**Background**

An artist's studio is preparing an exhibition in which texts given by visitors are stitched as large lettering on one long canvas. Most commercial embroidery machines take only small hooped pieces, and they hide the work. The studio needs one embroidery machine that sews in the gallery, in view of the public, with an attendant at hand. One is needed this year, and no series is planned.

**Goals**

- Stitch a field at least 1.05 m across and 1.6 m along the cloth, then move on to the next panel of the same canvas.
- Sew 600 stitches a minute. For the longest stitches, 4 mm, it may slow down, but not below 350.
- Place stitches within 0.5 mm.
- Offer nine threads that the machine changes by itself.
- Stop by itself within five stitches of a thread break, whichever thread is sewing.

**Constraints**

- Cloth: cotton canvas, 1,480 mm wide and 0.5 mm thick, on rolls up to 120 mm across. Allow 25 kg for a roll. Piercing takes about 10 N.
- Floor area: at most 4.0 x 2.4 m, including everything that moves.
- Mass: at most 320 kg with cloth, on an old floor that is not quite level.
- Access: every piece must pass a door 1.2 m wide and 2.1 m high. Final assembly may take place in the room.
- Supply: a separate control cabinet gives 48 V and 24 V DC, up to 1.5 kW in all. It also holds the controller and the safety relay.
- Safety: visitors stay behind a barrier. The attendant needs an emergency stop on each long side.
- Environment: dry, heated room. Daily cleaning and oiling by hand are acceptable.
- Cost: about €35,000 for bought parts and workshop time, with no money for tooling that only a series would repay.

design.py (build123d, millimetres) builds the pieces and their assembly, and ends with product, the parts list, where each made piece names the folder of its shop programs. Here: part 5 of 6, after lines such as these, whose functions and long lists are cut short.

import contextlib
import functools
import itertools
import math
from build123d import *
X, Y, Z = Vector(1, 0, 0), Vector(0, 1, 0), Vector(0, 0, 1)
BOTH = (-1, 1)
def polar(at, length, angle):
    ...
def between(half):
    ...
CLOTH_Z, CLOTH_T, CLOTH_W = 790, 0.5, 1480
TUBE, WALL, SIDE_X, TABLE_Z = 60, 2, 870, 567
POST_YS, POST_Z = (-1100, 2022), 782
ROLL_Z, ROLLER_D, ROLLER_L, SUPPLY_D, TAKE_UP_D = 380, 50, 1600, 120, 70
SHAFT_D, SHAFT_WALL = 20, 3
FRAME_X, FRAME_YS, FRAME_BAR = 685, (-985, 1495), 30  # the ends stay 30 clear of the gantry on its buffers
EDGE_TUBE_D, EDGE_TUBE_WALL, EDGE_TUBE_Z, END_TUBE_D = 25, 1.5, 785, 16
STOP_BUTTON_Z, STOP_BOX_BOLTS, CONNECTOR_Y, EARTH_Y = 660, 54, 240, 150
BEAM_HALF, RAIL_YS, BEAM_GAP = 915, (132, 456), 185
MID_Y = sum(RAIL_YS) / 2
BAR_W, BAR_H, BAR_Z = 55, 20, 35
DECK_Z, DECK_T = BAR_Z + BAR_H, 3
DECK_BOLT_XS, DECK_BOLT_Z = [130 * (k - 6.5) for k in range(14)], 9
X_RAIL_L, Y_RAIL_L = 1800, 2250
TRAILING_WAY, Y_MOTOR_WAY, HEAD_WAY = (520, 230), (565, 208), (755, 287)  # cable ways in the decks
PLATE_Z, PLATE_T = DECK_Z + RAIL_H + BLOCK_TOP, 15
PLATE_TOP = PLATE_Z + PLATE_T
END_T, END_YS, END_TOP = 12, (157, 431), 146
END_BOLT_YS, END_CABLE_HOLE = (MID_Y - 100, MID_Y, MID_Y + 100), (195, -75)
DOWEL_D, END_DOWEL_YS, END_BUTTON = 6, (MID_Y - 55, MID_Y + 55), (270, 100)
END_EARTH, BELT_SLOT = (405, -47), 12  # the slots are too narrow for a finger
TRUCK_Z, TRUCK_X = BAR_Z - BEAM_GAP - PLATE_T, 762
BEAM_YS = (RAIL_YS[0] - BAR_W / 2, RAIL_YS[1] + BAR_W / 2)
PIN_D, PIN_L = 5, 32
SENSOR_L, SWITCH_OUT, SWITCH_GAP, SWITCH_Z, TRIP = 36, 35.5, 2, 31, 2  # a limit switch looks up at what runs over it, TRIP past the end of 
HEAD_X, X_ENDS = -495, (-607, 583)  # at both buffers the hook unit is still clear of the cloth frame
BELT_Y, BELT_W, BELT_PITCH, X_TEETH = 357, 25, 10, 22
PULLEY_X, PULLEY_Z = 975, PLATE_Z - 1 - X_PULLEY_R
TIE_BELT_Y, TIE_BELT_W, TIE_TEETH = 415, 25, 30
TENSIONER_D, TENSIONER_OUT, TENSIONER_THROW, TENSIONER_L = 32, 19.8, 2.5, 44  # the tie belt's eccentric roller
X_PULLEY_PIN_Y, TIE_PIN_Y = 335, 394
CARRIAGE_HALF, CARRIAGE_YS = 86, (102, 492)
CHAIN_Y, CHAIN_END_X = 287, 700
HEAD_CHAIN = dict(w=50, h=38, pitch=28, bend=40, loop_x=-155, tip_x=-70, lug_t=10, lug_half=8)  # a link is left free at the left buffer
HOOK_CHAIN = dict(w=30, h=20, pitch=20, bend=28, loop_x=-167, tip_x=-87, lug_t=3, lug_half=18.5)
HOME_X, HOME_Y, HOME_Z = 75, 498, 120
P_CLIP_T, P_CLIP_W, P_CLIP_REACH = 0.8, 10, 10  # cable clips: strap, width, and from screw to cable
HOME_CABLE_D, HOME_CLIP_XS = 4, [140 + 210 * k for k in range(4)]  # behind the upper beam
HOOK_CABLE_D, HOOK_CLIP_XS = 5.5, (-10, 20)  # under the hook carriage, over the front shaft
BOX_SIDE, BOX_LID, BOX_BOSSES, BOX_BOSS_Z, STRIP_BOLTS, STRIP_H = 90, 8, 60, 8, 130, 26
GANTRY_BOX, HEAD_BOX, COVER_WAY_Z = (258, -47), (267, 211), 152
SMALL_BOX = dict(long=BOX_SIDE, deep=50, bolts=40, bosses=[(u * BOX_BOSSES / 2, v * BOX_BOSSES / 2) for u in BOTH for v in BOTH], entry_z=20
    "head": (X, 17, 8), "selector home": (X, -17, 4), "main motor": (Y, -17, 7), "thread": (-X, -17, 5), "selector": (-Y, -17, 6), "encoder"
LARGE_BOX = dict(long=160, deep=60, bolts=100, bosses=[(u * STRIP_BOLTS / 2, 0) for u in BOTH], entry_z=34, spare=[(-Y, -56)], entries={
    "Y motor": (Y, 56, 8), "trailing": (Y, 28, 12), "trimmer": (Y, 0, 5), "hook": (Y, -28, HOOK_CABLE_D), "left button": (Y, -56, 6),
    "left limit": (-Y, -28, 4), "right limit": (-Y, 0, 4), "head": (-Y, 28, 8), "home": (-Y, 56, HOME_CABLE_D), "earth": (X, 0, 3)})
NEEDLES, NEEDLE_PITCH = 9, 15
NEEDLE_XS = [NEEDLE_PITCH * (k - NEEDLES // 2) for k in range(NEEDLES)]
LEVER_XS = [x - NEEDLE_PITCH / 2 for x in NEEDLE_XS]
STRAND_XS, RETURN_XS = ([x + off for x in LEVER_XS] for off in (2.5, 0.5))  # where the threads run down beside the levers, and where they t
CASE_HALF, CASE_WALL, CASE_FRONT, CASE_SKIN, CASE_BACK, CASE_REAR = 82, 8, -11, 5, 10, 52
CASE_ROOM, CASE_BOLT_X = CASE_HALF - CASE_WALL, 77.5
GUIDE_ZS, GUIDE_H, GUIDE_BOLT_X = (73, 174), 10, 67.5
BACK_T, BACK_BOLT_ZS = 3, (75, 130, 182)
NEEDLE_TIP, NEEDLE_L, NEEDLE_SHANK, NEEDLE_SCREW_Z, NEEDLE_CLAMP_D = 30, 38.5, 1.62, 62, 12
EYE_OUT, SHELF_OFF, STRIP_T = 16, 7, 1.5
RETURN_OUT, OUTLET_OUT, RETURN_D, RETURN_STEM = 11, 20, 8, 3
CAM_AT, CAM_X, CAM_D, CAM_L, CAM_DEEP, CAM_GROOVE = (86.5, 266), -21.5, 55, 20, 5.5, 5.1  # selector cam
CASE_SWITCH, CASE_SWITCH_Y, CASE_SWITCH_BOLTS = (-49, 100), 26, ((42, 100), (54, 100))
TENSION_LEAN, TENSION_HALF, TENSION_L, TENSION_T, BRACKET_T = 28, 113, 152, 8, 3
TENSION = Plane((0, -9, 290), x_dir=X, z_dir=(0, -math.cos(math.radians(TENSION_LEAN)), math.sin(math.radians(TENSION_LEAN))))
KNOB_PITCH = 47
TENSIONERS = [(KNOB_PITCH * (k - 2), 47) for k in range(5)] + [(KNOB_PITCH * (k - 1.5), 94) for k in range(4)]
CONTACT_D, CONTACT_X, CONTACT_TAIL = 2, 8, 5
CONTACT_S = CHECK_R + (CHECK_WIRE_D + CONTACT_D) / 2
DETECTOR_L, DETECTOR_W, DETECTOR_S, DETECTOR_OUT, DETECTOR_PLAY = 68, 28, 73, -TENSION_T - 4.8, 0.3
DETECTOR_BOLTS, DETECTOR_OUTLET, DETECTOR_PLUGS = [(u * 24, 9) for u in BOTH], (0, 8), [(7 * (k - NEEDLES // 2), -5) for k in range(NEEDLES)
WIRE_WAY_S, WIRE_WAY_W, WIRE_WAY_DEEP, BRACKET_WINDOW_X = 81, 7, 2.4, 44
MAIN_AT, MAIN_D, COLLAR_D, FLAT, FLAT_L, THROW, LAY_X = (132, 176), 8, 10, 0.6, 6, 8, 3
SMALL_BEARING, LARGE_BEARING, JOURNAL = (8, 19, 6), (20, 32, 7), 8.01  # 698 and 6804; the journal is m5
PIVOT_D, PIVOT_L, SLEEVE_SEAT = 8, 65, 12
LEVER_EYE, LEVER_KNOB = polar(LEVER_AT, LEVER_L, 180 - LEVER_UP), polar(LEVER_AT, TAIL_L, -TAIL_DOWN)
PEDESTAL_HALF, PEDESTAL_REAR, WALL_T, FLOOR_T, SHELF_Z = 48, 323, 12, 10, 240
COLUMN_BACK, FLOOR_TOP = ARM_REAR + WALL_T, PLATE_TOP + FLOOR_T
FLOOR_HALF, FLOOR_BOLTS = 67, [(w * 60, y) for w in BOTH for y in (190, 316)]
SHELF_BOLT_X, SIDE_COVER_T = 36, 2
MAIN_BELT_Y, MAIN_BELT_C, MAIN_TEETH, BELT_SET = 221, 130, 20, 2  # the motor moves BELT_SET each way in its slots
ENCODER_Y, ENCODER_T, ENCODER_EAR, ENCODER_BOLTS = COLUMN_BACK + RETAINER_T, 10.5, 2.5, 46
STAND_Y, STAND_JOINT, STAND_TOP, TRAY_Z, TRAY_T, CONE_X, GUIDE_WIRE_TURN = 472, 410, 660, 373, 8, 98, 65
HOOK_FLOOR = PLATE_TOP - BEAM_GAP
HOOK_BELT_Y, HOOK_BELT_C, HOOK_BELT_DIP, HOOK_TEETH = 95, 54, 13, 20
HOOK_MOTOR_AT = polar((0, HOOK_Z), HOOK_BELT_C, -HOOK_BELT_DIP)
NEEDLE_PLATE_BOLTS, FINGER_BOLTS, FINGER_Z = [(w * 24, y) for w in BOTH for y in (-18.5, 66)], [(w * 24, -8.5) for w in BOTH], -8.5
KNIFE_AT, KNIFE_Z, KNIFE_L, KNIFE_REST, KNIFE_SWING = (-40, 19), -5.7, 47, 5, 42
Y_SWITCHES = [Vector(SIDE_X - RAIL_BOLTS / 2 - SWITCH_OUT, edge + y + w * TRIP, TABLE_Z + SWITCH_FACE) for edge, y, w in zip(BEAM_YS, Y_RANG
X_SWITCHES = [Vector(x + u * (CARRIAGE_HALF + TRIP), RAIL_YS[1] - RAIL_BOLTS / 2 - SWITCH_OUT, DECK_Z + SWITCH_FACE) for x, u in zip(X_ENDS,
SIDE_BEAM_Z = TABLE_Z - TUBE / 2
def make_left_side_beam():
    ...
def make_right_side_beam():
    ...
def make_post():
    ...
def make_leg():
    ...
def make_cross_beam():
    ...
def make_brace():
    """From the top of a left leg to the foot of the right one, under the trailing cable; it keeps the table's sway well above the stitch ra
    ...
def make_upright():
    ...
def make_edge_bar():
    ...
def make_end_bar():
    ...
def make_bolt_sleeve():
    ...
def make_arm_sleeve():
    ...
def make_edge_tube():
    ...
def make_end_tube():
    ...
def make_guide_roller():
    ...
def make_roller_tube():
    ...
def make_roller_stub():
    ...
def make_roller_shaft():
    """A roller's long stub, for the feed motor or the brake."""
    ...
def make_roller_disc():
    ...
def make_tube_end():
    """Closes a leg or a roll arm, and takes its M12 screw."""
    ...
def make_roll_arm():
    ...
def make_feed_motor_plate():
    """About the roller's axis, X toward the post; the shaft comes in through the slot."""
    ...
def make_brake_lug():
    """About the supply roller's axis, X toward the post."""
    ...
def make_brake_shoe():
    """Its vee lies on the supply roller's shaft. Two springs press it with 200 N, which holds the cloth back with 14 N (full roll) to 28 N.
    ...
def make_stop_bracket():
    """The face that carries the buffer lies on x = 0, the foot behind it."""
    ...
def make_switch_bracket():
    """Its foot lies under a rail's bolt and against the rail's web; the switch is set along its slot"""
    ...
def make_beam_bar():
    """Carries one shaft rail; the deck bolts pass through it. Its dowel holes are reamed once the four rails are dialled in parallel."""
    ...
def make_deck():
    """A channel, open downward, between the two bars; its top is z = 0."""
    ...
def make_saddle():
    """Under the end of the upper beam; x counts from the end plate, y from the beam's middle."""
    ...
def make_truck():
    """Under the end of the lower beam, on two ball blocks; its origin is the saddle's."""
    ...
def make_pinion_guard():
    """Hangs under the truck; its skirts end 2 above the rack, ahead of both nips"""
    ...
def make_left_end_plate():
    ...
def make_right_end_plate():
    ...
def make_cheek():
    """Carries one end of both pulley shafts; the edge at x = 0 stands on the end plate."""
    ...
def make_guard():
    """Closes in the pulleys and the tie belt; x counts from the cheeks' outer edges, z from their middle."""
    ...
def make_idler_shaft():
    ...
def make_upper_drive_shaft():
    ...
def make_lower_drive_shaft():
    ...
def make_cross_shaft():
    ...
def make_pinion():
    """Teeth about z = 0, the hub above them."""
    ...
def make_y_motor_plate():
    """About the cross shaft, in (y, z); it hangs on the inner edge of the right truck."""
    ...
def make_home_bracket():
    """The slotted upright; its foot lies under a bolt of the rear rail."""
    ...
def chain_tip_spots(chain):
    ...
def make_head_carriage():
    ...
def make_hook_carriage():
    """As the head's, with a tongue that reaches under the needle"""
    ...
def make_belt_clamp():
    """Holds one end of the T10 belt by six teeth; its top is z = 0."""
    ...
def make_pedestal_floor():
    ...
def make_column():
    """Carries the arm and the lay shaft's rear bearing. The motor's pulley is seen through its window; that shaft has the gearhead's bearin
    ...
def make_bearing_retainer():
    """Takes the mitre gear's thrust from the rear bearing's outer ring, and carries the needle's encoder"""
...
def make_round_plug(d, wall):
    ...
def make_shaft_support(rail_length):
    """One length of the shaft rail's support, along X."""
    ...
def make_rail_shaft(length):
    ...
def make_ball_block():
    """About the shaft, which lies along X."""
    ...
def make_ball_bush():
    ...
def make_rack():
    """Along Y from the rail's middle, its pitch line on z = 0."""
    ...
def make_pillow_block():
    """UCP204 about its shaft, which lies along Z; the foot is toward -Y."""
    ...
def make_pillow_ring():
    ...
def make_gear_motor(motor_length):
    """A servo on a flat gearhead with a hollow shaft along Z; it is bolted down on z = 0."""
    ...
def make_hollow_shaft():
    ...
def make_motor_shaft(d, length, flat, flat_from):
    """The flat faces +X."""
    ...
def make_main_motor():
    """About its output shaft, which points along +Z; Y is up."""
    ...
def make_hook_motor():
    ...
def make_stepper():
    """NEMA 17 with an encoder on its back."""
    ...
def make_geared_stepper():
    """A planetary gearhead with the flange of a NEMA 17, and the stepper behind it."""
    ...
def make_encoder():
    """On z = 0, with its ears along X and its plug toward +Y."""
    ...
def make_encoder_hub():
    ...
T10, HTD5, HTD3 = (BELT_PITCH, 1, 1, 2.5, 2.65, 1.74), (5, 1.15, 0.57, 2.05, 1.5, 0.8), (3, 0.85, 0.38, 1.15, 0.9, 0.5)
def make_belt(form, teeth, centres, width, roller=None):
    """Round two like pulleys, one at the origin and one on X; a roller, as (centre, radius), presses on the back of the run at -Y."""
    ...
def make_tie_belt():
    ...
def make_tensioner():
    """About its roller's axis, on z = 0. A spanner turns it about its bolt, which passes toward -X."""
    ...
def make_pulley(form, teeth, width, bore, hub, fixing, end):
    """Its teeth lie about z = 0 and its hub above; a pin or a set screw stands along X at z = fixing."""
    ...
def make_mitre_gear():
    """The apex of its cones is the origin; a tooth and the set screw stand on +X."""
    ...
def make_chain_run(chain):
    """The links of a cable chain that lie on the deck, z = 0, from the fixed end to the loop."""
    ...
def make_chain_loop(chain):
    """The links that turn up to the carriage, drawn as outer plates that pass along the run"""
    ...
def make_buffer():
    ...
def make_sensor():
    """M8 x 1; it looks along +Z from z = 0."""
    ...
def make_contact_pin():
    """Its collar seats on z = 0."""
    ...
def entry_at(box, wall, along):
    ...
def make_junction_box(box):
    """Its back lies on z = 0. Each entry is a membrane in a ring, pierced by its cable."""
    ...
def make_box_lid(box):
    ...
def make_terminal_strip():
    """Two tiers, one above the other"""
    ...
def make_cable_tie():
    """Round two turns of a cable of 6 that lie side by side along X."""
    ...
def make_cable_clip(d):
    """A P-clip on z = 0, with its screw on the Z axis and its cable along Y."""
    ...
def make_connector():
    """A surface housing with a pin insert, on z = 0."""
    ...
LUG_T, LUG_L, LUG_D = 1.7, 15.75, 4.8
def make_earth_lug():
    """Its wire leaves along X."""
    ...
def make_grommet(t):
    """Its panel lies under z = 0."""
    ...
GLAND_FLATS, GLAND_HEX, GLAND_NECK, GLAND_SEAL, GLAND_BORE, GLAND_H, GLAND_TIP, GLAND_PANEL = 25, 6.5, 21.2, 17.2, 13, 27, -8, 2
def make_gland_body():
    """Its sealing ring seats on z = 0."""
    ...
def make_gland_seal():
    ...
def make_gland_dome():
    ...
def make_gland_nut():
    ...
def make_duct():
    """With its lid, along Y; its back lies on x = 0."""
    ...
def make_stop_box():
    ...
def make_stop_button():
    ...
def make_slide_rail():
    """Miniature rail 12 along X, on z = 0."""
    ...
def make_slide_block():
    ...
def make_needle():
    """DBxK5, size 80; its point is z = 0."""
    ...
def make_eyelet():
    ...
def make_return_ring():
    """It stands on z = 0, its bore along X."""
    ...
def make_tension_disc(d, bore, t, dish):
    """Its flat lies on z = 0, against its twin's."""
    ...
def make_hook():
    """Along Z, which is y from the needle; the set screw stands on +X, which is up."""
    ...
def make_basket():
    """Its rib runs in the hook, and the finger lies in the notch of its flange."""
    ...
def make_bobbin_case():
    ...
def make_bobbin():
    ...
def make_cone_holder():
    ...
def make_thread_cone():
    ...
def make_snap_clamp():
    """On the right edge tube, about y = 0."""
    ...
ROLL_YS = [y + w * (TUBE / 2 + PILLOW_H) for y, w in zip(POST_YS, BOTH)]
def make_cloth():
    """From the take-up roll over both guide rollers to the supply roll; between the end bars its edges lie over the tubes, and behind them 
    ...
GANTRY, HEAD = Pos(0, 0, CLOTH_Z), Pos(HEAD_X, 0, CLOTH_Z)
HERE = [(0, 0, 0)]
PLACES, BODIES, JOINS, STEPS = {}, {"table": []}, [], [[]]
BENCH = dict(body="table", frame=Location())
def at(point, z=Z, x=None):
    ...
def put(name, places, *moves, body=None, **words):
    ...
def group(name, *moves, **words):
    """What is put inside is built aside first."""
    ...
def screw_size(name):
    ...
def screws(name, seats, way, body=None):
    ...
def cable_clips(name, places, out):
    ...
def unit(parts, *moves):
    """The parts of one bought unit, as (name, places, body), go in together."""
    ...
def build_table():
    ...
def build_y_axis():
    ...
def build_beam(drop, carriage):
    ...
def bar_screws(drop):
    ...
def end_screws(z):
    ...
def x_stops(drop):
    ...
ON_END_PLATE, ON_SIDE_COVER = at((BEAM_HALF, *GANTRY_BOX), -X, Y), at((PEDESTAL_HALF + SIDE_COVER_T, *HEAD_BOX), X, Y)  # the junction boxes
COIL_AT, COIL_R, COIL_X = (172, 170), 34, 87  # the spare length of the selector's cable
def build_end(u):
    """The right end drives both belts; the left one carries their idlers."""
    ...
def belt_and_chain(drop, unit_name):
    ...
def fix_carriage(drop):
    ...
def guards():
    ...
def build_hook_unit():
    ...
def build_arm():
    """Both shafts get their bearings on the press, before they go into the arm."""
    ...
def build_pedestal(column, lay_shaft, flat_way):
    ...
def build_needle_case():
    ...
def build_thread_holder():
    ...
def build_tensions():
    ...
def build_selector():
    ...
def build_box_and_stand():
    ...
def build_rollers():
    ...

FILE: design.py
def build():
    build_table()
    build_y_axis()
    with group("lower beam", Z * 8, X * 1900):
        build_beam(BEAM_GAP, "hook carriage")
    bar_screws(BEAM_GAP)
    x_stops(BEAM_GAP)
    gland = at((*TRAILING_WAY, DECK_Z - DECK_T - BEAM_GAP), -Z)
    unit([(f"Gland {part}", [gland]) for part in ("body", "seal", "dome")], -Z * 10)
    put("Gland nut", [gland * Pos(0, 0, GLAND_PANEL - DECK_T)], Z * 8)
    for u in BOTH:
        with group(f"end {u}", X * u * 70):
            build_end(u)
    end_screws(TRUCK_Z + PLATE_T / 2)
    BENCH.update(body="hook carriage", frame=HEAD)
    with group("hook unit", Z * 140):
        build_hook_unit()
    belt_and_chain(BEAM_GAP, "Hook")
    BENCH.update(body="hook carriage", frame=HEAD)
    fix_carriage(BEAM_GAP)
    put("Needle plate", HERE, Z * 10)
    screws("Countersunk screw M2x6", [(x, y, -CLOTH_T) for x, y in NEEDLE_PLATE_BOLTS], -Z)
    screws("Pan screw M4x12", [(x, y, HOOK_FLOOR + HOOK_CHAIN["lug_t"]) for x, y in chain_tip_spots(HOOK_CHAIN)], -Z)

    BENCH.update(body="gantry", frame=GANTRY)
    with group("upper beam", Z * 140):
        build_beam(0, "head carriage")
        put("Saddle", [at((u * BEAM_HALF, MID_Y, BAR_Z - PLATE_T), Z, X * u) for u in BOTH], -Z * 10)
        bar_screws(0)
    end_screws(BAR_Z - PLATE_T / 2)
    x_stops(0)
    put("Thin nut M8", [at((HOME_X, HOME_Y, HOME_Z), -Y)], -Y * 10)
    put("Home switch", [at((HOME_X, CARRIAGE_YS[1] + 1.5, HOME_Z), -Y)], Y * 10)
    put("Thin nut M8", [at((HOME_X, HOME_Y + 2, HOME_Z), Y)], Y * 35)
    cable_clips("Home cable clip", [at((x, BEAM_YS[1], BAR_Z + DECK_BOLT_Z), Y, Z) for x in HOME_CLIP_XS], Y)

    BENCH.update(body="head carriage", frame=HEAD)
    put("Head carriage", [(0, 0, PLATE_Z)], Z * 60)
    belt_and_chain(0, "Head")
    BENCH.update(body="head carriage", frame=HEAD)
    fix_carriage(0)
    with group("head", Z * 60):
        build_pedestal(*build_arm())
    screws("Washer screw M6x25", [(x, y, FLOOR_TOP) for x, y in FLOOR_BOLTS], -Z)
    screws("Cap screw M4x20", [(x, y, PLATE_TOP + HEAD_CHAIN["lug_t"]) for x, y in chain_tip_spots(HEAD_CHAIN)], -Z)
    BENCH.update(body="needle case")
    with group("needle case", X * 220):
        build_needle_case()
    screws("Cap screw M3x10", [(w * CASE_BOLT_X, CASE_BACK + BACK_T, BACK_BOLT_ZS[0]) for w in BOTH], -Y)  # their heads are the case's end stops
    build_thread_holder()
    build_tensions()
    BENCH.update(body="head carriage")
    build_selector()
    build_box_and_stand()
    BENCH.update(body="gantry", frame=GANTRY)
    guards()
    build_rollers()


# ---------------------------------------------------------------- parts list
PIECES = {}
STEEL, FREE_STEEL, C45, STAINLESS, ALUMINIUM = "mild steel S235", "free-cutting steel 11SMnPb30", "steel C45", "stainless steel 303", "aluminium 6061-T6"
CREAM, GREEN, DARK, BLACK, BRIGHT = "#e6dcc0 paint", "#4a5a1e paint", "#55534e paint", "black paint", "aluminium"
SHAFT_STEEL, ALLOY_STEEL, TOOL_STEEL, SPRING_STEEL = "hardened shaft steel", "alloy steel 42CrMo4", "tool steel O1", "spring steel"
SHEET_ALUMINIUM, SHEET_STAINLESS = "aluminium 5052-H32", "stainless steel 304"
CASE_STEEL, SPRING_STAINLESS, RUBBER, PHENOLIC = "case-hardening steel 16MnCr5", "stainless spring steel 301", "rubber NBR", "phenolic laminate"
BRONZE, BRASS, ACETAL, PETG, IVORY = "phosphor bronze", "brass C360", "acetal (POM)", "PETG", "#e6dcc0 plastic"


def listed(name, part, **entry):
    threads = [{"male": hole["kind"] == "male", "d": hole["d"], "pitch": hole["pitch"], "from": hole["at"], "to": hole["at"] + hole["way"] * hole["depth"]}
               for hole in part.holes if hole["pitch"]]
    PIECES[name] = {**entry, "threads": threads} if threads else entry
    return [place * part for place in PLACES[name]]


def made(name, make, material, finish, **words):
    return listed(name, make(), folder=make.__name__[5:], material=material, finish=finish, **words)


def bought(name, part, sold_as, material, finish, grams, **words):
    return listed(name, part, bought=sold_as, material=material, finish=finish, grams=grams, **words)


def standard(name, part, sold_as, finish="zinc steel"):
    return listed(name, part, bought=sold_as, finish=finish)


def screw(name, finish="black steel"):
    kind, (m, length) = name.rpartition(" M")[0], screw_size(name)
    norm, make = {"Cap screw": ("ISO4762", make_cap_screw), "Countersunk screw": ("ISO10642", make_sunk_screw), "Pan screw": ("ISO7045", make_pan_screw),
                  "Set screw": ("ISO4026", make_set_screw), "Hex bolt": ("ISO4017", make_hex_bolt)}[kind]
    return standard(name, make(m, length), f"{norm} M{m}x{length}", "zinc steel" if kind in ("Pan screw", "Hex bolt") else finish)


def world(y=0, z=0, x=0):
    """A point of the head, in the product's frame."""
    return Vector(HEAD_X + x, y, CLOTH_Z + z)


def hinge(name, on, point, axis, moves=None, **words):
    return {"name": name, "type": "hinge", "on": on, "moves": moves or name, "at": point, "axis": axis, **words}


def slide(name, on, moves, point, axis, span, **words):
    return {"name": name, "type": "slide", "on": on, "moves": moves, "at": point, "axis": axis, "range": span, **words}


def cable(d, finish, *legs):
    """Each leg is a body and points in its frame: the table's, the gantry's or the head's."""
    frames = {"table": Location(), "gantry": GANTRY}
    stops = [(body, (frames.get(body, HEAD) * Pos(p)).position) for body, *points in legs for p in points]
    runs = [b - a for (_, a), (_, b) in zip(stops, stops[1:])]
    ways = [(a / a.length ** 2 + b / b.length ** 2).normalized() for a, b in zip(runs[:1] + runs, runs + runs[-1:])]
    return {"d": d, "finish": finish, "through": [[body, p, way] for (body, p), way in zip(stops, ways)]}


def through_chain(chain, drop, off, body):
    """The legs of a cable in a chain, from the fixed end to the carriage."""
    low, y, bend = DECK_Z - drop + chain["h"] / 2, CHAIN_Y + off, chain["bend"]
    loop = [polar((chain["loop_x"], low + bend), bend, a) for a in (270, 225, 180, 135, 90)]
    return (("gantry", (CHAIN_END_X + 14, y, low), (X_ENDS[1], y, low)), (body, (chain["loop_x"] + 20, y, low), *[(x, y, z) for x, z in loop], (chain["tip_x"] - 24, y, low + 2 * bend)))


def into(box, place, name, end):
    """The points of a cable from outside its entry to where it ends in the box."""
    wall, along, _ = box["entries"][name]
    return [(place * Pos(p)).position for p in (*[entry_at(box, wall, along) + wall * out for out in (4, -6)], end)]


def table_cables():
    plug = lambda off: [(926, CONNECTOR_Y + off, 515), (926, CONNECTOR_Y + off * 1.2, 492)]
    in_duct = lambda z, *ys: [(SIDE_X + TUBE / 2 + 12, y, SIDE_BEAM_Z + z) for y in ys]
    return [
        *[cable(5, GREY_CABLE, ("table", *plug(w * 9), (920, CONNECTOR_Y + w * 60, 484), *in_duct(9, *[CONNECTOR_Y + w * run for run in (150, 190)], y - w * 130, y - w * 50),
                                (920, y - w * 22, 520), (900, y - w * 6, 498), (835, y, 499), (x - 4, y, 530), (x, y, z - SENSOR_L))) for (x, y, z), w in zip(Y_SWITCHES, BOTH)],
        *[cable(6, GREY_CABLE, ("table", *plug(w * 17), (924, CONNECTOR_Y + w * 70, 478), *in_duct(0, *[CONNECTOR_Y + w * run for run in (150, 190)], post - w * 170, post - w * 115),
                                (912, post - w * 72, 560), (SIDE_X + 8, post - w * 54, 598), (SIDE_X, post - w * 50, STOP_BUTTON_Z - 34))) for post, w in zip(POST_YS, BOTH)],
        cable(3, EARTH_WIRE, ("table", (920, CONNECTOR_Y - 34, SIDE_BEAM_Z), (910, EARTH_Y + 36, SIDE_BEAM_Z), (SIDE_X + TUBE / 2 + LUG_D / 2, EARTH_Y + LUG_L, SIDE_BEAM_Z))),
        cable(8, BLACK_CABLE, ("table", *plug(-26), (926, 170, 474), *in_duct(-10, 90, 50, -880, -940), (950, -1030, 530), (1016, -1115, 542), (1024, ROLL_YS[0] + 4, 520), (1024, ROLL_YS[0], ROLL_Z + 108))),
        cable(12, BLACK_CABLE, ("table", *plug(0), (880, 240, 150), (700, 235, 30)),
              ("gantry", *[(*TRAILING_WAY, DECK_Z - BEAM_GAP + up) for up in (-290, -45, -30, 4)], (531, 232, -103), (558, 236, -96), (630, 244, -116), (760, 246, -122), (835, 240, -123), (870, 233, -114),
               *to_strip("trailing")))]


def to_strip(name):
    wall, along, _ = LARGE_BOX["entries"][name]
    return into(LARGE_BOX, ON_END_PLATE, name, (55, 0, BOX_BOSS_Z + STRIP_H + 2) if wall.X else (-wall.Y * along, wall.Y * 9, BOX_BOSS_Z + 13))


def to_board(name, plug):
    return into(SMALL_BOX, ON_SIDE_COVER, name, (*plug, BOX_BOSS_Z + BOARD_T + 8))


def gantry_cables():
    from_strip = lambda name: to_strip(name)[::-1]
    up_through = lambda y, u, v: [(868, y, 11), (830, y + (HEAD_WAY[1] - y) / 2, 14 + u), (785, HEAD_WAY[1] + 2 * v, 16 + u), *[(HEAD_WAY[0] + u + lean, HEAD_WAY[1] + v, z) for lean, z in ((6, 36), (0, DECK_Z - DECK_T / 2))]]
    way_y, way_z = END_CABLE_HOLE
    outward = lambda y, z: [(897, y + 14, GANTRY_BOX[1] - 9), (896, y + 5, z + 5), (BEAM_HALF - 2, y, z), (BEAM_HALF + END_T, y, z)]
    up_to_button = lambda u: [(u * x, y, z) for x, y, z in ((936, 212, -50), (936, 232, 8), (940, 258, 44), (945, END_BUTTON[0], END_BUTTON[1] - 34))]
    (left, right), lower_deck = ([(x, y, z - SENSOR_L)] for x, y, z in X_SWITCHES), DECK_Z - BEAM_GAP
    hook_run, hook_loop = zip(*(through_chain(HOOK_CHAIN, BEAM_GAP, off, "hook carriage") for off in between(4)))
    dive = lambda y: [(-92, y, -64.5), (-76, y, -69), (-56, y, -79)]
    trimmer_clip, hook_clip = ([(x + u * P_CLIP_REACH, RAIL_YS[0] + off, HOOK_FLOOR - PLATE_T - P_CLIP_T - HOOK_CABLE_D / 2) for off in between(-P_CLIP_W / 2)] for x, u in zip(HOOK_CLIP_XS, BOTH))
    home_clips = [(x + off, BEAM_YS[1] + P_CLIP_T + HOME_CABLE_D / 2, BAR_Z + DECK_BOLT_Z + P_CLIP_REACH) for x in HOME_CLIP_XS[::-1] for off in between(-P_CLIP_W / 2)]
    return [
        cable(8, BLACK_CABLE, ("gantry", *from_strip("Y motor"), (870, 208, -118), (820, 224, -125), (760, 231, -124), (680, 232, -123), (600, 214, -110), (573, 208, -114), (*Y_MOTOR_WAY, lower_deck - DECK_T / 2),
                               (562, 214, -154), (548, 262, -172), (540, 340, -176), (560, 436, -198), (593, 428, -198), (593, 402, -198))),
        cable(8, BLACK_CABLE, ("gantry", *outward(way_y - 4, way_z - 1), (944, 176, -78), (938, 150, -55), (936, 142, 0), (952, 150, 30), (PULLEY_X, 155, 26), (PULLEY_X, 155, 0))),
        cable(6, GREY_CABLE, ("gantry", *outward(way_y + 4.5, way_z + 2), *up_to_button(1))),
        cable(6, GREY_CABLE, ("gantry", *from_strip("left button"), (872, 324, -118), *[(x, y, lower_deck + 3.5) for x, y in ((830, 380), (740, 400), (600, 400), (-600, 400), (-780, 400), (-850, 385))],
                              (-878, 340, -124), (-880, 260, -118), (-890, 210, -98), (2 - BEAM_HALF, way_y, way_z), (-BEAM_HALF - END_T, way_y, way_z), *up_to_button(-1))),
        cable(8, GREY_CABLE, ("gantry", *from_strip("head"), *up_through(286, -1, -2), (743, CHAIN_Y, 71)), *through_chain(HEAD_CHAIN, 0, 0, "head carriage"),
              ("head carriage", *through_covers(2.5, 0, BOTH), (74, 314, 154), (78, 352, 184), (73, 340, 224), *to_board("head", (29, -1)))),
        cable(HOOK_CABLE_D, BLACK_CABLE, ("gantry", *from_strip("hook"), (868, 288, -116), (770, CHAIN_Y + 4, -120)), hook_run[1], hook_loop[1],
              ("hook carriage", *dive(CHAIN_Y + 4), (0, 286, -82), (30, 245, -80), *hook_clip, (48, 60, -80), (52, 22, -80), (52, 15, HOOK_MOTOR_AT[1] - 26))),
        cable(5, BLACK_CABLE, ("gantry", *from_strip("trimmer"), (868, 264, -116), (770, CHAIN_Y - 4, -120)), hook_run[0], hook_loop[0],
              ("hook carriage", *dive(CHAIN_Y - 4), (-28, 274, -81), (-18, 235, -80), *trimmer_clip, (-40, 80, -90), (-40, 58, -118), (-40, KNIFE_AT[1] + 21.2, -118))),
        cable(4, GREY_CABLE, ("gantry", *from_strip("right limit"), *up_through(258, 4.2, 2), (757, 300, 67), (745, 335, 60), (700, 385, 58), (676, 399, 61), *right)),
        cable(4, GREY_CABLE, ("gantry", *from_strip("left limit"), *up_through(230, -1, 4.8), (750, 303, 64), (732, 330, 58), (690, 372, 57.5), (600, 384, 57.5), (-600, 392, 57.5), (-665, 398, 57.5), (-689, 401, 62), *left)),
        cable(HOME_CABLE_D, GREY_CABLE, ("gantry", *from_strip("home"), (866, 330, 11), (850, 490, 14), (820, 500, 42), *home_clips,
                                         (100, 500, 55), (HOME_X, 548, 80), (HOME_X, 545, HOME_Z), (HOME_X, CARRIAGE_YS[1] + 1.5 + SENSOR_L, HOME_Z))),
        cable(3, EARTH_WIRE, ("gantry", *from_strip("earth"), (895, 364, END_EARTH[1]), (910, 378, END_EARTH[1]), (BEAM_HALF - LUG_D / 2, END_EARTH[0] - LUG_L, END_EARTH[1])))]


def through_covers(y, z, sides):
    return [(u * PEDESTAL_HALF + off, CHAIN_Y + y, COVER_WAY_Z + z) for u in sides for off in (u - 4, u + 4)]


def head_cables():
    coil = lambda x, angles: [(COIL_X + x, *polar(COIL_AT, COIL_R, a)) for a in angles]
    switch_x, switch_z = CASE_SWITCH
    return [
        cable(7, BLACK_CABLE, ("head carriage", *to_board("main motor", (1, 27.5))[::-1], (68, 280, 295), (62, 268, 338), (52, 266, 360), (LAY_X + 30, 267, 362))),
        cable(6, GREY_CABLE, ("head carriage", *to_board("selector", (-29, 4))[::-1], (77, 243, 147), (88, 215, 138), *coil(3, (270, 225, 180, 135, 90)), *coil(0, (45,)), *coil(-3, (0, 315, 270, 225, 180)),
                              (74, 132, 196), (64, 124, 225), (48, 124, 268), (-20, 134, 282), (-90, 134, 272), (-108, 122, CAM_AT[1]), (-108, CAM_AT[0] + 21.2, CAM_AT[1]))),
        cable(4, GREY_CABLE, ("head carriage", *to_board("encoder", (15, 1))[::-1], (64, 283.5, 155), *through_covers(-4, 2.2, [1])[::-1], (34, 274, 160), (36, 240, 192), (28, 208, 218), (8, 201, 213),
                              (LAY_X, ENCODER_Y + 6.5, MAIN_AT[1] + 19))),
        cable(4, GREY_CABLE, ("head carriage", *to_board("selector home", (29, -20.5))[::-1], (78, 331, 188), (86, 330, 162), (78, 294, 145), *through_covers(-4, -2.2, BOTH)[::-1], (-64, 270, 152), (-62, 200, 156),
                              (-48, 150, 156), (-48, 95, 142), (switch_x, 68, 107), (switch_x, CASE_BACK + BACK_T + 2 + SENSOR_L, switch_z))),
        cable(5, BLACK_CABLE, ("head carriage", *to_board("thread", (6, -29))[::-1], (70, 178, 230), (80, 138, 210), (84, 108, 220), (82, 102, 256)),
              ("needle case", (88, 86, 301), (94, 88, 360), (94, 108, 410), (94, 148, 398), (94, 170, 368), (92, 151, 336), (90, 114, 330), (102, 92, 365), (100, 120, 404), (98, 144, 383),
               (100, 127, 352), (108, 96, 352), *[on_base([p[:2]], p[2])[0] for p in DRAPE]))]


def contact_wires():
    """A pair from each check spring's pins to its own plug on the detector board; the outer four pairs lie in the base's grooves."""
    tail, groove, plug = -TENSION_T - CONTACT_TAIL, WIRE_WAY_DEEP / 2 - TENSION_T, DETECTOR_OUT - BOARD_T - 8
    wires = []
    for ((x, s), (plug_x, plug_s)), u in itertools.product(zip(sorted(TENSIONERS), on_detector(DETECTOR_PLUGS)), BOTH):
        pin, hand, row = (x + u * CONTACT_X, s + CONTACT_S), math.copysign(1, x), math.copysign(1, s - WIRE_WAY_S)
        if abs(x) > KNOB_PITCH:
            lane = WIRE_WAY_S + row * (1.2 - 0.6 * u * hand)
            run = [(hand * along, lane, groove) for along in (abs(x) - 9, abs(x) - 11, BRACKET_WINDOW_X + 1, BRACKET_WINDOW_X - 1)]
            way = [(*pin, tail - 1), (x + 5 * u, pin[1] - 6 * row, tail - 4), (x + 2 * u, lane + 2.5 * row, tail + 2), *run, (hand * (BRACKET_WINDOW_X - 7), lane, tail - 2)]
        else:
            way = [(*pin, tail - 2)]
        crest = ((way[-1][0] + plug_x + u) / 2, (way[-1][1] + plug_s) / 2, plug - 8 - abs(plug_x) / 7)
        points = [(*pin, tail), *way, crest, (plug_x + u, plug_s, plug - 1), (plug_x + u, plug_s, plug)]
        wires.append(cable(1, BLACK_CABLE, ("needle case", *map(TENSION.from_local_coords, points))))
    return wires


def needle_thread():
    """Through both tensions and the check spring, down to the return ring, up to the lever, and down to the needle."""
    k = NEEDLES // 2
    needle, lever, strand, ring = NEEDLE_XS[k], LEVER_XS[k], STRAND_XS[k], RETURN_XS[k]
    shelf, ring_y, outlet_y, lower_y = GUIDE_ZS[1] + SHELF_OFF, *(CASE_FRONT - out for out in (RETURN_OUT, OUTLET_OUT, EYE_OUT))
    eye = lambda x, below: (x, LEVER_EYE[0], LEVER_EYE[1] - below)
    return cable(0.3, "black thread", ("head carriage", (-CONE_X, STAND_Y - 27, TRAY_Z + 86), (-94, 440, 476), (-47, 382, 636), (-44, 378, 648), (-42, 366, 641), (-40.5, 356, 634)),
                 ("needle case", (1, 76, 441), *on_base([(2.5, 162), (2.5, 150), (2.5, 140), (2.5, 122)], 1.5), *on_base([(-3.2, 48), (-2.3, 44.7), (1, 43.9), (17.8, 53.2), (19.2, 53.2), (23.5, 27.5), (21, 24.5)], 2.4),
                  *on_base([(strand, 13.5), (strand, 9.5)], EYE_OUT), (strand, -19, 280), (strand, ring_y, shelf + 22), (strand, ring_y, shelf + 12), (ring + 1.4, ring_y, shelf + 5), (ring - 1.4, ring_y, shelf + 5),
                  (lever - 1.4, ring_y, shelf + 10), (lever - 1.4, ring_y - 1, shelf + 18)),
                 (f"lever {k + 1}", eye(lever - 1.4, 14), eye(lever - 1.6, 6), eye(lever - 1.2, 1), eye(lever + 2, 1), eye(strand, 6), eye(strand, 14)),
                 ("needle case", (strand, outlet_y, shelf + 3), (strand, outlet_y, shelf - 4), (needle, lower_y, 70), (needle, lower_y, 64)),
                 (f"bar {k + 1}", (needle, -1, NEEDLE_TIP + 4.6)))


BLACK_CABLE, GREY_CABLE, EARTH_WIRE = "black rubber", "grey plastic", "green plastic"
DRAPE = [(120, 110, -34), (112, 150, -30), (88, 162, -4), (86, 152, 25), (104, 122, 16), (121, 85, 0), (122, 45, -26), (124, 12, -34), (126, 26, -4), (120, 80, 12), (92, 120, 24), (58, 148, 26),
         (40, 162, 4), (26, 160, -30), (10, 140, -54), (2, 102, -54),
         *[(*on_detector([DETECTOR_OUTLET])[0], DETECTOR_OUT - BOARD_T - up) for up in (14, 8)]]  # spare length of the detector board's cable, on the tension base
SHAFT_RAIL, BALL_BLOCK = "shaft rail 20 on aluminium supports", "open linear ball bearing block 20"
PILLOW, PROFILE_RAIL = "pillow block UCP204", "miniature profile rail 12 x 175 with long carriage"
X_MOTOR = "servo gear motor 48 V 400 W with driver and encoder, 5:1, hollow shaft 20"
Y_MOTOR = "servo gear motor 48 V 400 W with driver and encoder, 10:1, hollow shaft 20"
FEED_MOTOR = "servo gear motor 48 V 100 W with driver and encoder, 50:1, hollow shaft 20"
MAIN_MOTOR = "servo gear motor 80 square 48 V 200 W with driver and 1000-line encoder, 5:1"
HOOK_MOTOR = "servo motor 40 square 48 V 100 W with driver and absolute encoder"
ENCODER = "modular absolute encoder 14 bit, 5 V, RS-485, push-on hub for a shaft of 8"
SELECTOR_MOTOR = "geared stepper motor NEMA 17 24 V 0.42 N m with encoder, planetary 5:1, shaft 8 for 200 N axial"
TRIMMER_MOTOR = "stepper motor NEMA 17 24 V 0.42 N m with absolute encoder and driver"
ROTARY_HOOK = "rotary hook with basket, bobbin case and L bobbin"
JUNCTION_BOX, GANTRY_JUNCTION_BOX = (f"junction box {size} with lid and membrane entries" for size in ("90 x 90 x 50", "160 x 90 x 60"))
LARGE_CHAIN, SMALL_CHAIN = "cable chain 50 x 38, R 40, with end brackets", "cable chain 30 x 20, R 28, with end brackets"
STOP_BUTTON, SWITCH = "emergency stop box with mushroom button, 2 NC", "inductive proximity switch M8 24 V, 6 mm on all metals"
GLAND = "cable gland M20 x 1.5, cable 7 to 13 mm, nylon, IP68"
TENSIONER = "eccentric belt tensioner, roller 32 x 28 on ball bearings, throw 2.5, for an M8 bolt"
CAM_FOLLOWER = "miniature cam follower 6 x 4 with needle bearing, stud M3, with thread lock"

if __name__ == "__main__":
    build()
    assembly = Compound(children=[
        *made("Left side beam", make_left_side_beam, STEEL, GREEN),  # Left side beam
        *made("Right side beam", make_right_side_beam, STEEL, GREEN),  # Right side beam
        *made("Cross beam", make_cross_beam, STEEL, GREEN),  # Cross beam
        *made("Post", make_post, STEEL, GREEN),  # Post
        *made("Leg", make_leg, STEEL, GREEN),  # Leg
        *made("Brace", make_brace, STEEL, GREEN),  # Brace
        *made("Tube end", make_tube_end, STEEL, GREEN),  # Tube end
        *made("Roll arm", make_roll_arm, STEEL, GREEN),  # Roll arm
        *made("Bolt sleeve", make_bolt_sleeve, STEEL, GREEN),  # Bolt sleeve
        *made("Arm sleeve", make_arm_sleeve, STEEL, GREEN),  # Arm sleeve
        *made("Feed motor plate", make_feed_motor_plate, STEEL, GREEN),  # Feed motor plate
        *made("Brake lug", make_brake_lug, STEEL, GREEN),  # Brake lug
        *made("Brake shoe", make_brake_shoe, PHENOLIC, "#6b4423 plastic"),  # Brake shoe
        *made("Brake spring", make_brake_spring, SPRING_STEEL, "bright steel"),  # Brake spring
        *made("Upright", make_upright, STEEL, DARK),  # Upright
        *made("Edge bar", make_edge_bar, STEEL, DARK),  # Edge bar
        *made("End bar", make_end_bar, STEEL, DARK),  # End bar
        *made("Edge tube", make_edge_tube, STEEL, DARK),  # Edge tube
        *made("End tube", make_end_tube, STEEL, DARK),  # End tube
        *made("Guide roller", make_guide_roller, SHAFT_STEEL, "bright steel"),  # Guide roller
        *made("Roller shaft", make_roller_shaft, STEEL, DARK),  # Roller shaft
        *made("Roller stub", make_roller_stub, STEEL, DARK),  # Roller stub
        *made("Roller tube", make_roller_tube, STEEL, DARK),  # Roller tube
        *made("Roller disc", make_roller_disc, STEEL, DARK),  # Roller disc
        *made("Stop bracket", make_stop_bracket, STEEL, "zinc steel"),  # Stop bracket
        *made("Switch bracket", make_switch_bracket, SHEET_ALUMINIUM, BRIGHT),  # Switch bracket
        *made("Pinion guard", make_pinion_guard, SHEET_ALUMINIUM, BRIGHT),  # Pinion guard
        *made("Deck", make_deck, SHEET_ALUMINIUM, BRIGHT),  # Deck
        *made("Guard", make_guard, SHEET_ALUMINIUM, BRIGHT),  # Guard
        *made("Home bracket", make_home_bracket, STEEL, "zinc steel"),  # Home bracket
        *made("Beam bar", make_beam_bar, ALUMINIUM, BRIGHT),  # Beam bar
        *made("Saddle", make_saddle, ALUMINIUM, BRIGHT),  # Saddle
        *made("Truck", make_truck, ALUMINIUM, BRIGHT),  # Truck
        *made("Left end plate", make_left_end_plate, ALUMINIUM, BRIGHT),  # Left end plate
        *made("Right end plate", make_right_end_plate, ALUMINIUM, BRIGHT),  # Right end plate
        *made("Cheek", make_cheek, ALUMINIUM, BRIGHT),  # Cheek
        *made("Y motor plate", make_y_motor_plate, ALUMINIUM, BRIGHT),  # Y motor plate
        *made("Head carriage", make_head_carriage, ALUMINIUM, BRIGHT),  # Head carriage
        *made("Hook carriage", make_hook_carriage, ALUMINIUM, BRIGHT),  # Hook carriage
        *made("Belt clamp", make_belt_clamp, ALUMINIUM, BRIGHT),  # Belt clamp
        *made("Pedestal floor", make_pedestal_floor, ALUMINIUM, BRIGHT),  # Pedestal floor
        *made("Column", make_column, ALUMINIUM, BRIGHT),  # Column
        *made("Pedestal back", make_pedestal_back, ALUMINIUM, BRIGHT),  # Pedestal back
        *made("Shelf", make_shelf, ALUMINIUM, BRIGHT),  # Shelf
        *made("Idler shaft", make_idler_shaft, C45, "bright steel"),  # Idler shaft
        *made("Upper drive shaft", make_upper_drive_shaft, C45, "bright steel"),  # Upper drive shaft
        *made("Lower drive shaft", make_lower_drive_shaft, C45, "bright steel"),  # Lower drive shaft
        *made("Cross shaft", make_cross_shaft, C45, "bright steel"),  # Cross shaft
        *made("Pinion", make_pinion, C45, "bright steel"),  # Pinion
        *made("Left side cover", make_left_side_cover, STEEL, BLACK),  # Left side cover
        *made("Right side cover", make_right_side_cover, STEEL, BLACK),  # Right side cover
        *made("Motor bracket", make_motor_bracket, STEEL, BLACK),  # Motor bracket
        *made("Stand rod", make_stand_rod, ALLOY_STEEL, "nickel"),  # Stand rod
        *made("Top rod", make_top_rod, ALLOY_STEEL, "nickel"),  # Top rod
        *made("Cone pin", make_cone_pin, STAINLESS, "stainless steel"),  # Cone pin
        *made("Tray collar", make_tray_collar, STAINLESS, "stainless steel"),  # Tray collar
        *made("Wire clamp", make_wire_clamp, STAINLESS, "stainless steel"),  # Wire clamp
        *made("Guide wire", make_guide_wire, SHEET_STAINLESS, "stainless steel"),  # Guide wire
        *made("Tray", make_tray, PETG, IVORY),  # Tray
        *made("Arm", make_arm, ALUMINIUM, CREAM),  # Arm
        *made("Arm cover", make_arm_cover, ALUMINIUM, CREAM),  # Arm cover
        *made("Tail rail", make_tail_rail, ALUMINIUM, CREAM),  # Tail rail
        *made("Needle case", make_needle_case, ALUMINIUM, CREAM),  # Needle case
        *made("Main shaft", make_main_shaft, C45, "bright steel"),  # Main shaft
        *made("Lay shaft", make_lay_shaft, C45, "bright steel"),  # Lay shaft
        *made("Guide shaft", make_guide_shaft, SHAFT_STEEL, "bright steel"),  # Guide shaft
        *made("Eccentric", make_eccentric, C45, "bright steel"),  # Eccentric
        *made("Take-up cam", make_take_up_cam, ALLOY_STEEL, "bright steel"),  # Take-up cam
        *made("Selector cam", make_selector_cam, BRASS, "brass"),  # Selector cam

        *made("Needle bar", make_needle_bar, SHAFT_STEEL, "bright steel"),  # Needle bar
        *made("Lever shaft", make_lever_shaft, SHAFT_STEEL, "bright steel"),  # Lever shaft
        *made("Hook shaft", make_hook_shaft, C45, "bright steel"),  # Hook shaft
        *made("Needle rod", make_needle_rod, BRONZE, "bronze"),  # Needle rod
        *made("Driver", make_driver, BRONZE, "bronze"),  # Driver
        *made("Crank sleeve", make_crank_sleeve, BRONZE, "bronze"),  # Crank sleeve
        *made("Rocker sleeve", make_rocker_sleeve, BRONZE, "bronze"),  # Rocker sleeve
        *made("Bar guide", make_bar_guide, BRONZE, "bronze"),  # Bar guide
        *made("Bell crank", make_bell_crank, BRONZE, "bronze"),  # Bell crank
        *made("Driver link", make_driver_link, BRONZE, "bronze"),  # Driver link
        *made("Rocker", make_rocker, CASE_STEEL, "bright steel"),  # Rocker
        *made("Take-up lever", make_take_up_lever, CASE_STEEL, "bright steel"),  # Take-up lever
        *made("Back plate", make_back_plate, STEEL, "blackened steel"),  # Back plate
        *made("Selector plate", make_selector_plate, STEEL, "blackened steel"),  # Selector plate
        *made("Pilot ring", make_pilot_ring, ALUMINIUM, BRIGHT),  # Pilot ring
        *made("Bearing retainer", make_bearing_retainer, STEEL, "blackened steel"),  # Bearing retainer
        *made("Selector switch bracket", make_selector_switch_bracket, STEEL, "zinc steel"),  # Selector switch bracket
        *made("Rail carrier", make_rail_carrier, ALUMINIUM, BRIGHT),  # Rail carrier
        *made("Pin bar", make_pin_bar, C45, "bright steel"),  # Pin bar
        *made("Hook housing", make_hook_housing, ALUMINIUM, BRIGHT),  # Hook housing
        *made("Hook motor plate", make_hook_motor_plate, ALUMINIUM, BRIGHT),  # Hook motor plate
        *made("Slide pad", make_slide_pad, ACETAL, "white plastic"),  # Slide pad
        *made("Stud block", make_stud_block, FREE_STEEL, "bright steel"),  # Stud block
        *made("Needle clamp", make_needle_clamp, FREE_STEEL, "bright steel"),  # Needle clamp
        *made("Knife spindle", make_knife_spindle, C45, "bright steel"),  # Knife spindle
        *made("Lever hub", make_lever_hub, BRASS, "brass"),  # Lever hub
        *made("Lever spacer", make_lever_spacer, BRASS, "brass"),  # Lever spacer
        *made("Holder rod", make_holder_rod, STAINLESS, "stainless steel"),  # Holder rod
        *made("Presser foot", make_presser_foot, SHEET_STAINLESS, "stainless steel"),  # Presser foot
        *made("Holder bracket", make_holder_bracket, SHEET_STAINLESS, "stainless steel"),  # Holder bracket
        *made("Needle plate", make_needle_plate, SHEET_STAINLESS, "stainless steel"),  # Needle plate
        *made("Basket finger", make_basket_finger, SHEET_STAINLESS, "stainless steel"),  # Basket finger
        *made("Check spring", make_check_spring, SPRING_STAINLESS, "stainless steel", flexible=True),  # Check spring
        *made("Bar spring", make_bar_spring, SPRING_STEEL, "bright steel"),  # Bar spring
        *made("Foot spring", make_foot_spring, SPRING_STEEL, "bright steel"),  # Foot spring
        *made("Tension spring", make_tension_spring, SPRING_STEEL, "bright steel"),  # Tension spring
        *made("Pre-tension spring", make_pre_tension_spring, SPRING_STEEL, "bright steel"),  # Pre-tension spring
        *made("Thread guide", make_thread_guide, STEEL, CREAM),  # Thread guide
        *made("Middle thread guide", make_middle_thread_guide, STEEL, CREAM),  # Middle thread guide
        *made("Upper thread guide", make_upper_thread_guide, STEEL, CREAM),  # Upper thread guide
        *made("Foot stop", make_foot_stop, RUBBER, "black rubber"),  # Foot stop
        *made("Cable stay", make_cable_stay, STEEL, CREAM),  # Cable stay
        *made("Tension bracket", make_tension_bracket, STEEL, "zinc steel"),  # Tension bracket
        *made("Lever cover", make_lever_cover, PETG, IVORY),  # Lever cover
        *made("Tension base", make_tension_base, PETG, IVORY),  # Tension base
        *made("Tension knob", make_tension_knob, ACETAL, IVORY),  # Tension knob
        *made("Pre-tension knob", make_pre_tension_knob, ACETAL, IVORY),  # Pre-tension knob
        *made("Moving knife", make_moving_knife, TOOL_STEEL, "bright steel"),  # Moving knife
        *made("Fixed knife", make_fixed_knife, TOOL_STEEL, "bright steel"),  # Fixed knife
        *made("Knife spring", make_knife_spring, SPRING_STAINLESS, "stainless steel", flexible=True),  # Knife spring
        *made("Head board", make_head_board, "FR4", "green"),  # Head board
        *made("Detector board", make_detector_board, "FR4", "green"),  # Detector board
        *bought("Levelling foot", make_levelling_foot(), "levelling foot, stud M12, base 50", "steel", "zinc steel", 95),  # Levelling foot
        *bought("Tube plug", make_tube_plug(TUBE), "plug for square tube 60", "polyethylene", "black plastic", 15),  # Tube plug
        *bought("Small tube plug", make_tube_plug(FRAME_BAR), "plug for square tube 30", "polyethylene", "black plastic", 4),  # Small tube plug
        *bought("Round plug", make_round_plug(SHAFT_D, SHAFT_WALL), "ribbed plug for round tube 20 x 3", "polyethylene", "black plastic", 1.5),  # Round plug
        *bought("Edge tube plug", make_round_plug(EDGE_TUBE_D, EDGE_TUBE_WALL), "ribbed plug for round tube 25 x 1.5", "polyethylene", "black plastic", 2.3),  # Edge tube plug
        *bought("Supply connector", make_connector(), "heavy-duty connector size 10B, surface housing, 8 poles 16 A, 24 poles 10 A and earth", "aluminium", "grey paint", 250),  # Supply connector
        *bought("Earth lug", make_earth_lug(), "bare ring terminal 4 mm2, M5", "copper", "tin", 1.5),  # Earth lug
        *bought("Cable duct", make_duct(), "self-adhesive cable duct 40 x 25 with lid, 400 long", "PVC", "grey plastic", 70),  # Cable duct
        *bought("Gland body", make_gland_body(), GLAND, "PA6", "grey plastic", 6.5),  # Gland body
        *bought("Gland seal", make_gland_seal(), GLAND, "rubber", "black rubber", 2.1),  # Gland seal
        *bought("Gland dome", make_gland_dome(), GLAND, "PA6", "grey plastic", 4.2),  # Gland dome
        *bought("Gland nut", make_gland_nut(), GLAND, "PA6", "grey plastic", 2),  # Gland nut
        *bought("Deck grommet", make_grommet(DECK_T), "rubber grommet for a 20 mm hole, 20 x 15, 3 mm panel", "rubber", "black rubber", 2.2, flexible=True),  # Deck grommet
        *bought("Cover grommet", make_grommet(SIDE_COVER_T), "rubber grommet for a 20 mm hole, 20 x 15, 2 mm panel", "rubber", "black rubber", 2, flexible=True),  # Cover grommet
        *bought("Stop box", make_stop_box(), STOP_BUTTON, "ABS", "yellow plastic", 110),  # Stop box
        *bought("Stop button", make_stop_button(), STOP_BUTTON, "PA6", "red plastic", 28),  # Stop button
        *bought("X shaft support", make_shaft_support(X_RAIL_L), SHAFT_RAIL, "aluminium", BRIGHT, 1100),  # X shaft support
        *bought("Y shaft support", make_shaft_support(Y_RAIL_L), SHAFT_RAIL, "aluminium", BRIGHT, 1375),  # Y shaft support
        *bought("X shaft", make_rail_shaft(X_RAIL_L), SHAFT_RAIL, "hardened shaft steel", "chrome", 4440),  # X shaft
        *bought("Y shaft", make_rail_shaft(Y_RAIL_L), SHAFT_RAIL, "hardened shaft steel", "chrome", 5550),  # Y shaft
        *bought("Ball block", make_ball_block(), BALL_BLOCK, "aluminium", BRIGHT, 130),  # Ball block
        *bought("Ball bush", make_ball_bush(), BALL_BLOCK, "bearing steel", "black rubber", 70),  # Ball bush
        *bought("Rack", make_rack(), "gear rack module 2, 20 x 20 x 2010, drilled", "steel C45", "blackened steel", 5500),  # Rack
        *bought("Pillow block", make_pillow_block(), PILLOW, "cast iron", "#3c4a55 paint", 590),  # Pillow block
        *bought("Pillow block ring", make_pillow_ring(), PILLOW, "bearing steel", "bright steel", 70),  # Pillow block ring
        *bought("X motor", make_gear_motor(130), X_MOTOR, "aluminium", BLACK, 3400),  # X motor
        *bought("X motor output", make_hollow_shaft(), X_MOTOR, "steel", "bright steel", 290),  # X motor output
        *bought("Y motor", make_gear_motor(130), Y_MOTOR, "aluminium", BLACK, 3500),  # Y motor
        *bought("Y motor output", make_hollow_shaft(), Y_MOTOR, "steel", "bright steel", 290),  # Y motor output
        *bought("Feed motor", make_gear_motor(85), FEED_MOTOR, "aluminium", BLACK, 2700),  # Feed motor
        *bought("Feed motor output", make_hollow_shaft(), FEED_MOTOR, "steel", "bright steel", 290),  # Feed motor output
        *bought("Main motor", make_main_motor(), MAIN_MOTOR, "aluminium", BLACK, 2300),  # Main motor
        *bought("Main motor shaft", make_motor_shaft(MAIN_D, 30, FLAT, 8), MAIN_MOTOR, "steel", "bright steel", 18),  # Main motor shaft
        *bought("Needle encoder", make_encoder(), ENCODER, "PC", "black plastic", 14),  # Needle encoder
        *bought("Needle encoder hub", make_encoder_hub(), ENCODER, "PC", "black plastic", 2),  # Needle encoder hub
        *bought("Hook motor", make_hook_motor(), HOOK_MOTOR, "aluminium", BLACK, 560),  # Hook motor
        *bought("Hook motor shaft", make_motor_shaft(MAIN_D, 26, FLAT, 6), HOOK_MOTOR, "steel", "bright steel", 15),  # Hook motor shaft
        *bought("Selector motor", make_geared_stepper(), SELECTOR_MOTOR, "steel", BLACK, 640),  # Selector motor
        *bought("Selector motor shaft", make_motor_shaft(MAIN_D, 24, FLAT, 6), SELECTOR_MOTOR, "steel", "bright steel", 15),  # Selector motor shaft
        *bought("Trimmer motor", make_stepper(), TRIMMER_MOTOR, "steel", BLACK, 330),  # Trimmer motor
        *bought("Trimmer motor shaft", make_motor_shaft(5, 24, 0.5, 6), TRIMMER_MOTOR, "steel", "bright steel", 6),  # Trimmer motor shaft
        *bought("X belt", make_belt(T10, X_TEETH, 2 * PULLEY_X, BELT_W), "open timing belt T10, 25 wide, steel cords, cut to length", "polyurethane", "#e8e2cf plastic", 490, flexible=True),  # X belt
        *bought("Tie belt", make_tie_belt(), "timing belt HTD 5M, 25 wide, 525 long", "rubber", "black rubber", 50, flexible=True),  # Tie belt
        *bought("Tensioner", make_tensioner(), TENSIONER, "steel", "zinc steel", 70),  # Tensioner
        *bought("Tensioner roller", make_ring(TENSIONER_D, 17.04, 28), TENSIONER, "steel", "bright steel", 95),  # Tensioner roller
        *bought("Main belt", make_belt(HTD5, MAIN_TEETH, MAIN_BELT_C, 9), "timing belt HTD 5M, 9 wide, 360 long", "rubber", "black rubber", 13, flexible=True),  # Main belt
        *bought("Hook belt", make_belt(HTD3, HOOK_TEETH, HOOK_BELT_C, 9), "timing belt HTD 3M, 9 wide, 168 long", "rubber", "black rubber", 4, flexible=True),  # Hook belt
        *bought("X pulley", make_pulley(T10, X_TEETH, BELT_W, 22, PIN_L, BELT_Y - X_PULLEY_PIN_Y, 29), "timing pulley T10, 22 teeth, bore 22", "aluminium", BRIGHT, 270),  # X pulley
        *bought("Tie pulley", make_pulley(HTD5, TIE_TEETH, TIE_BELT_W, SHAFT_D, PIN_L, TIE_BELT_Y - TIE_PIN_Y, 27), "timing pulley HTD 5M, 30 teeth, bore 20", "aluminium", BRIGHT, 120),  # Tie pulley
        *bought("Main pulley", make_pulley(HTD5, MAIN_TEETH, 9, MAIN_D, 22, MAIN_BELT_Y - LAY_SCREW_YS[1], 15.5), "timing pulley HTD 5M, 20 teeth, bore 8", "aluminium", BRIGHT, 30),  # Main pulley
        *bought("Hook pulley", make_pulley(HTD3, HOOK_TEETH, 9, MAIN_D, 16, HOOK_BELT_Y - HOOK_PULLEY_SCREW_Y, 14), "timing pulley HTD 3M, 20 teeth, bore 8", "aluminium", BRIGHT, 10),  # Hook pulley
        *bought("Mitre gear", make_mitre_gear(), "mitre gear module 1.25, 20 teeth, bore 8, hardened", "steel C45", "blackened steel", 30),  # Mitre gear
        *bought("Head chain run", make_chain_run(HEAD_CHAIN), LARGE_CHAIN, "PA6", "black plastic", 1010),  # Head chain run
        *bought("Head chain loop", make_chain_loop(HEAD_CHAIN), LARGE_CHAIN, "PA6", "black plastic", 170),  # Head chain loop
        *bought("Hook chain run", make_chain_run(HOOK_CHAIN), SMALL_CHAIN, "PA6", "black plastic", 365),  # Hook chain run
        *bought("Hook chain loop", make_chain_loop(HOOK_CHAIN), SMALL_CHAIN, "PA6", "black plastic", 50),  # Hook chain loop
        *bought("Buffer", make_buffer(), "rubber stop buffer 30 x 20, stud M8 x 20", "rubber", "black rubber", 36),  # Buffer
        *bought("Limit switch", make_sensor(), SWITCH, "brass", "nickel", 12),  # Limit switch
        *bought("Home switch", make_sensor(), SWITCH, "brass", "nickel", 12),  # Home switch
        *bought("Contact pin", make_contact_pin(), "gold-plated brass solder pin 2 x 8.5 with collar", "brass", "brass", 0.35),  # Contact pin
        *bought("Junction box", make_junction_box(SMALL_BOX), JUNCTION_BOX, "ABS", "white plastic", 60),  # Junction box
        *bought("Box lid", make_box_lid(SMALL_BOX), JUNCTION_BOX, "ABS", "white plastic", 28),  # Box lid
        *bought("Gantry box", make_junction_box(LARGE_BOX), GANTRY_JUNCTION_BOX, "ABS", "white plastic", 100),  # Gantry box
        *bought("Gantry box lid", make_box_lid(LARGE_BOX), GANTRY_JUNCTION_BOX, "ABS", "white plastic", 50),  # Gantry box lid
        *bought("Cable tie", make_cable_tie(), "cable tie 2.5 x 100, nylon, 80 N", "pa66", "white plastic", 0.3, flexible=True),  # Cable tie
        *bought("Hook cable clip", make_cable_clip(HOOK_CABLE_D), "nylon P-clip for cable 5 to 5.5, hole for M4", "pa66", "black plastic", 0.5),  # Hook cable clip
        *bought("Home cable clip", make_cable_clip(HOME_CABLE_D), "nylon P-clip for cable 4, hole for M4", "pa66", "black plastic", 0.4),  # Home cable clip
        *bought("Terminal strip", make_terminal_strip(), "two-tier terminal block with flanges and jumpers, 2 x 20 poles 32 A", "PA6", "black plastic", 120),  # Terminal strip
        *bought("Slide rail", make_slide_rail(), PROFILE_RAIL, "bearing steel", "bright steel", 114),  # Slide rail
        *bought("Slide block", make_slide_block(), PROFILE_RAIL, "bearing steel", "bright steel", 54),  # Slide block
        *bought("Needle", make_needle(), "embroidery needle DBxK5, size 80", "hardened steel", "chrome", 0.35),  # Needle
        *bought("Holder coil", make_ring(7.8, 6.2, 2 * CASE_HALF - 0.4), "close-wound stainless coil 7.8 x 0.8, sold by the metre", "stainless steel", "stainless steel", 17),  # Holder coil
        *bought("Eyelet", make_eyelet(), "ceramic thread eyelet 5 x 2.6", "ceramic", "#a02838 plastic", 0.2),  # Eyelet
        *bought("Return ring", make_return_ring(), "ceramic thread guide ring 8 x 3.6 on a stem of 3", "ceramic", "#a02838 plastic", 0.35),  # Return ring
        *bought("Tension disc", make_tension_disc(*DISC), "thread tension disc 34", "steel", "chrome", 5.6),  # Tension disc
        *bought("Pre-tension disc", make_tension_disc(*PRE_DISC), "thread tension disc 14", "steel", "chrome", 0.6),  # Pre-tension disc
        *bought("Hook", make_hook(), ROTARY_HOOK, "hardened steel", "chrome", 38),  # Hook
        *bought("Basket", make_basket(), ROTARY_HOOK, "hardened steel", "chrome", 13),  # Basket
        *bought("Bobbin case", make_bobbin_case(), ROTARY_HOOK, "hardened steel", "chrome", 11),  # Bobbin case
        *bought("Bobbin", make_bobbin(), ROTARY_HOOK, "hardened steel", "chrome", 4),  # Bobbin
        *bought("Wave washer", make_wave_washer(), "wave spring washer for a bearing of 19, 18.8 x 15 x 0.25, free height 2.5, 40 N at 1.6", SPRING_STEEL, "black steel", 0.2, flexible=True),  # Wave washer
        *bought("Cone holder", make_cone_holder(), "slit cone holder for a 5 mm pin", "polyethylene", IVORY, 12),  # Cone holder
        *bought("Thread cone", make_thread_cone(), "cone of embroidery thread, 5000 m", "polyester", "#16120f plastic", 150, prop=True),  # Thread cone
        *bought("Snap clamp", make_snap_clamp(), "snap clamp for 25 tube, 400 long", "PVC", "#b8962e plastic", 70, flexible=True),  # Snap clamp
        *bought("Cloth", make_cloth(), "cotton canvas, 1480 wide", "fabric", "#efe8dc fabric", 2100, prop=True),  # Cloth
        *bought("Supply roll", make_ring(SUPPLY_D, ROLLER_D, CLOTH_W), "roll of cotton canvas, 1480 wide", "fabric", "#efe8dc fabric", 8000, prop=True),  # Supply roll
        *bought("Finished roll", make_ring(TAKE_UP_D, ROLLER_D, CLOTH_W), "roll of stitched canvas, 1480 wide", "fabric", "#efe8dc fabric", 1600, prop=True),  # Finished roll
        *standard("Small bearing inner ring", make_ring(11.5, SMALL_BEARING[0], SMALL_BEARING[2]), "BEARING 698", "bright steel"),  # Small bearing inner ring
        *standard("Small bearing outer ring", make_ring(SMALL_BEARING[1], 11.6, SMALL_BEARING[2]), "BEARING 698", "bright steel"),  # Small bearing outer ring
        *standard("Large bearing inner ring", make_ring(23.8, LARGE_BEARING[0], LARGE_BEARING[2]), "BEARING 6804", "bright steel"),  # Large bearing inner ring
        *standard("Large bearing outer ring", make_ring(LARGE_BEARING[1], 23.9, LARGE_BEARING[2]), "BEARING 6804", "bright steel"),  # Large bearing outer ring
        *standard("Pivot pin", make_dowel(PIVOT_D, PIVOT_L), "ISO2338 8x65", "bright steel"),  # Pivot pin
        *standard("Bar dowel", make_dowel(DOWEL_D, 30), "ISO2338 6x30", "bright steel"),  # Bar dowel
        *standard("End dowel", make_dowel(DOWEL_D, 24), "ISO2338 6x24", "bright steel"),  # End dowel
        *bought("Cam follower stud", make_follower_stud(), CAM_FOLLOWER, "bearing steel", "bright steel", 0.7),  # Cam follower stud
        *bought("Cam follower", make_follower_roller(), CAM_FOLLOWER, "bearing steel", "bright steel", 0.5),  # Cam follower
        *standard("Clip", make_clip(), "DIN6799 5", "black steel"),  # Clip
        *standard("Cushion", make_cushion(), "ORING 6x1.5", "black rubber"),  # Cushion
        *standard("Foot cushion", make_cushion(), "ORING 6x1.5", "black rubber"),  # Foot cushion
        *standard("Insert M3", make_insert(3), "INSERT M3x8", "brass"),  # Insert M3
        *standard("Insert M4", make_insert(4), "INSERT M4x8", "brass"),  # Insert M4
        *standard("Insert M5", make_insert(5), "INSERT M5x8", "brass"),  # Insert M5
        *bought("Rivet nut M4", make_rivet_nut(4), "blind rivet nut M4, reduced head, sheet 0.5-3, steel", "steel", "zinc steel", 1.1),  # Rivet nut M4
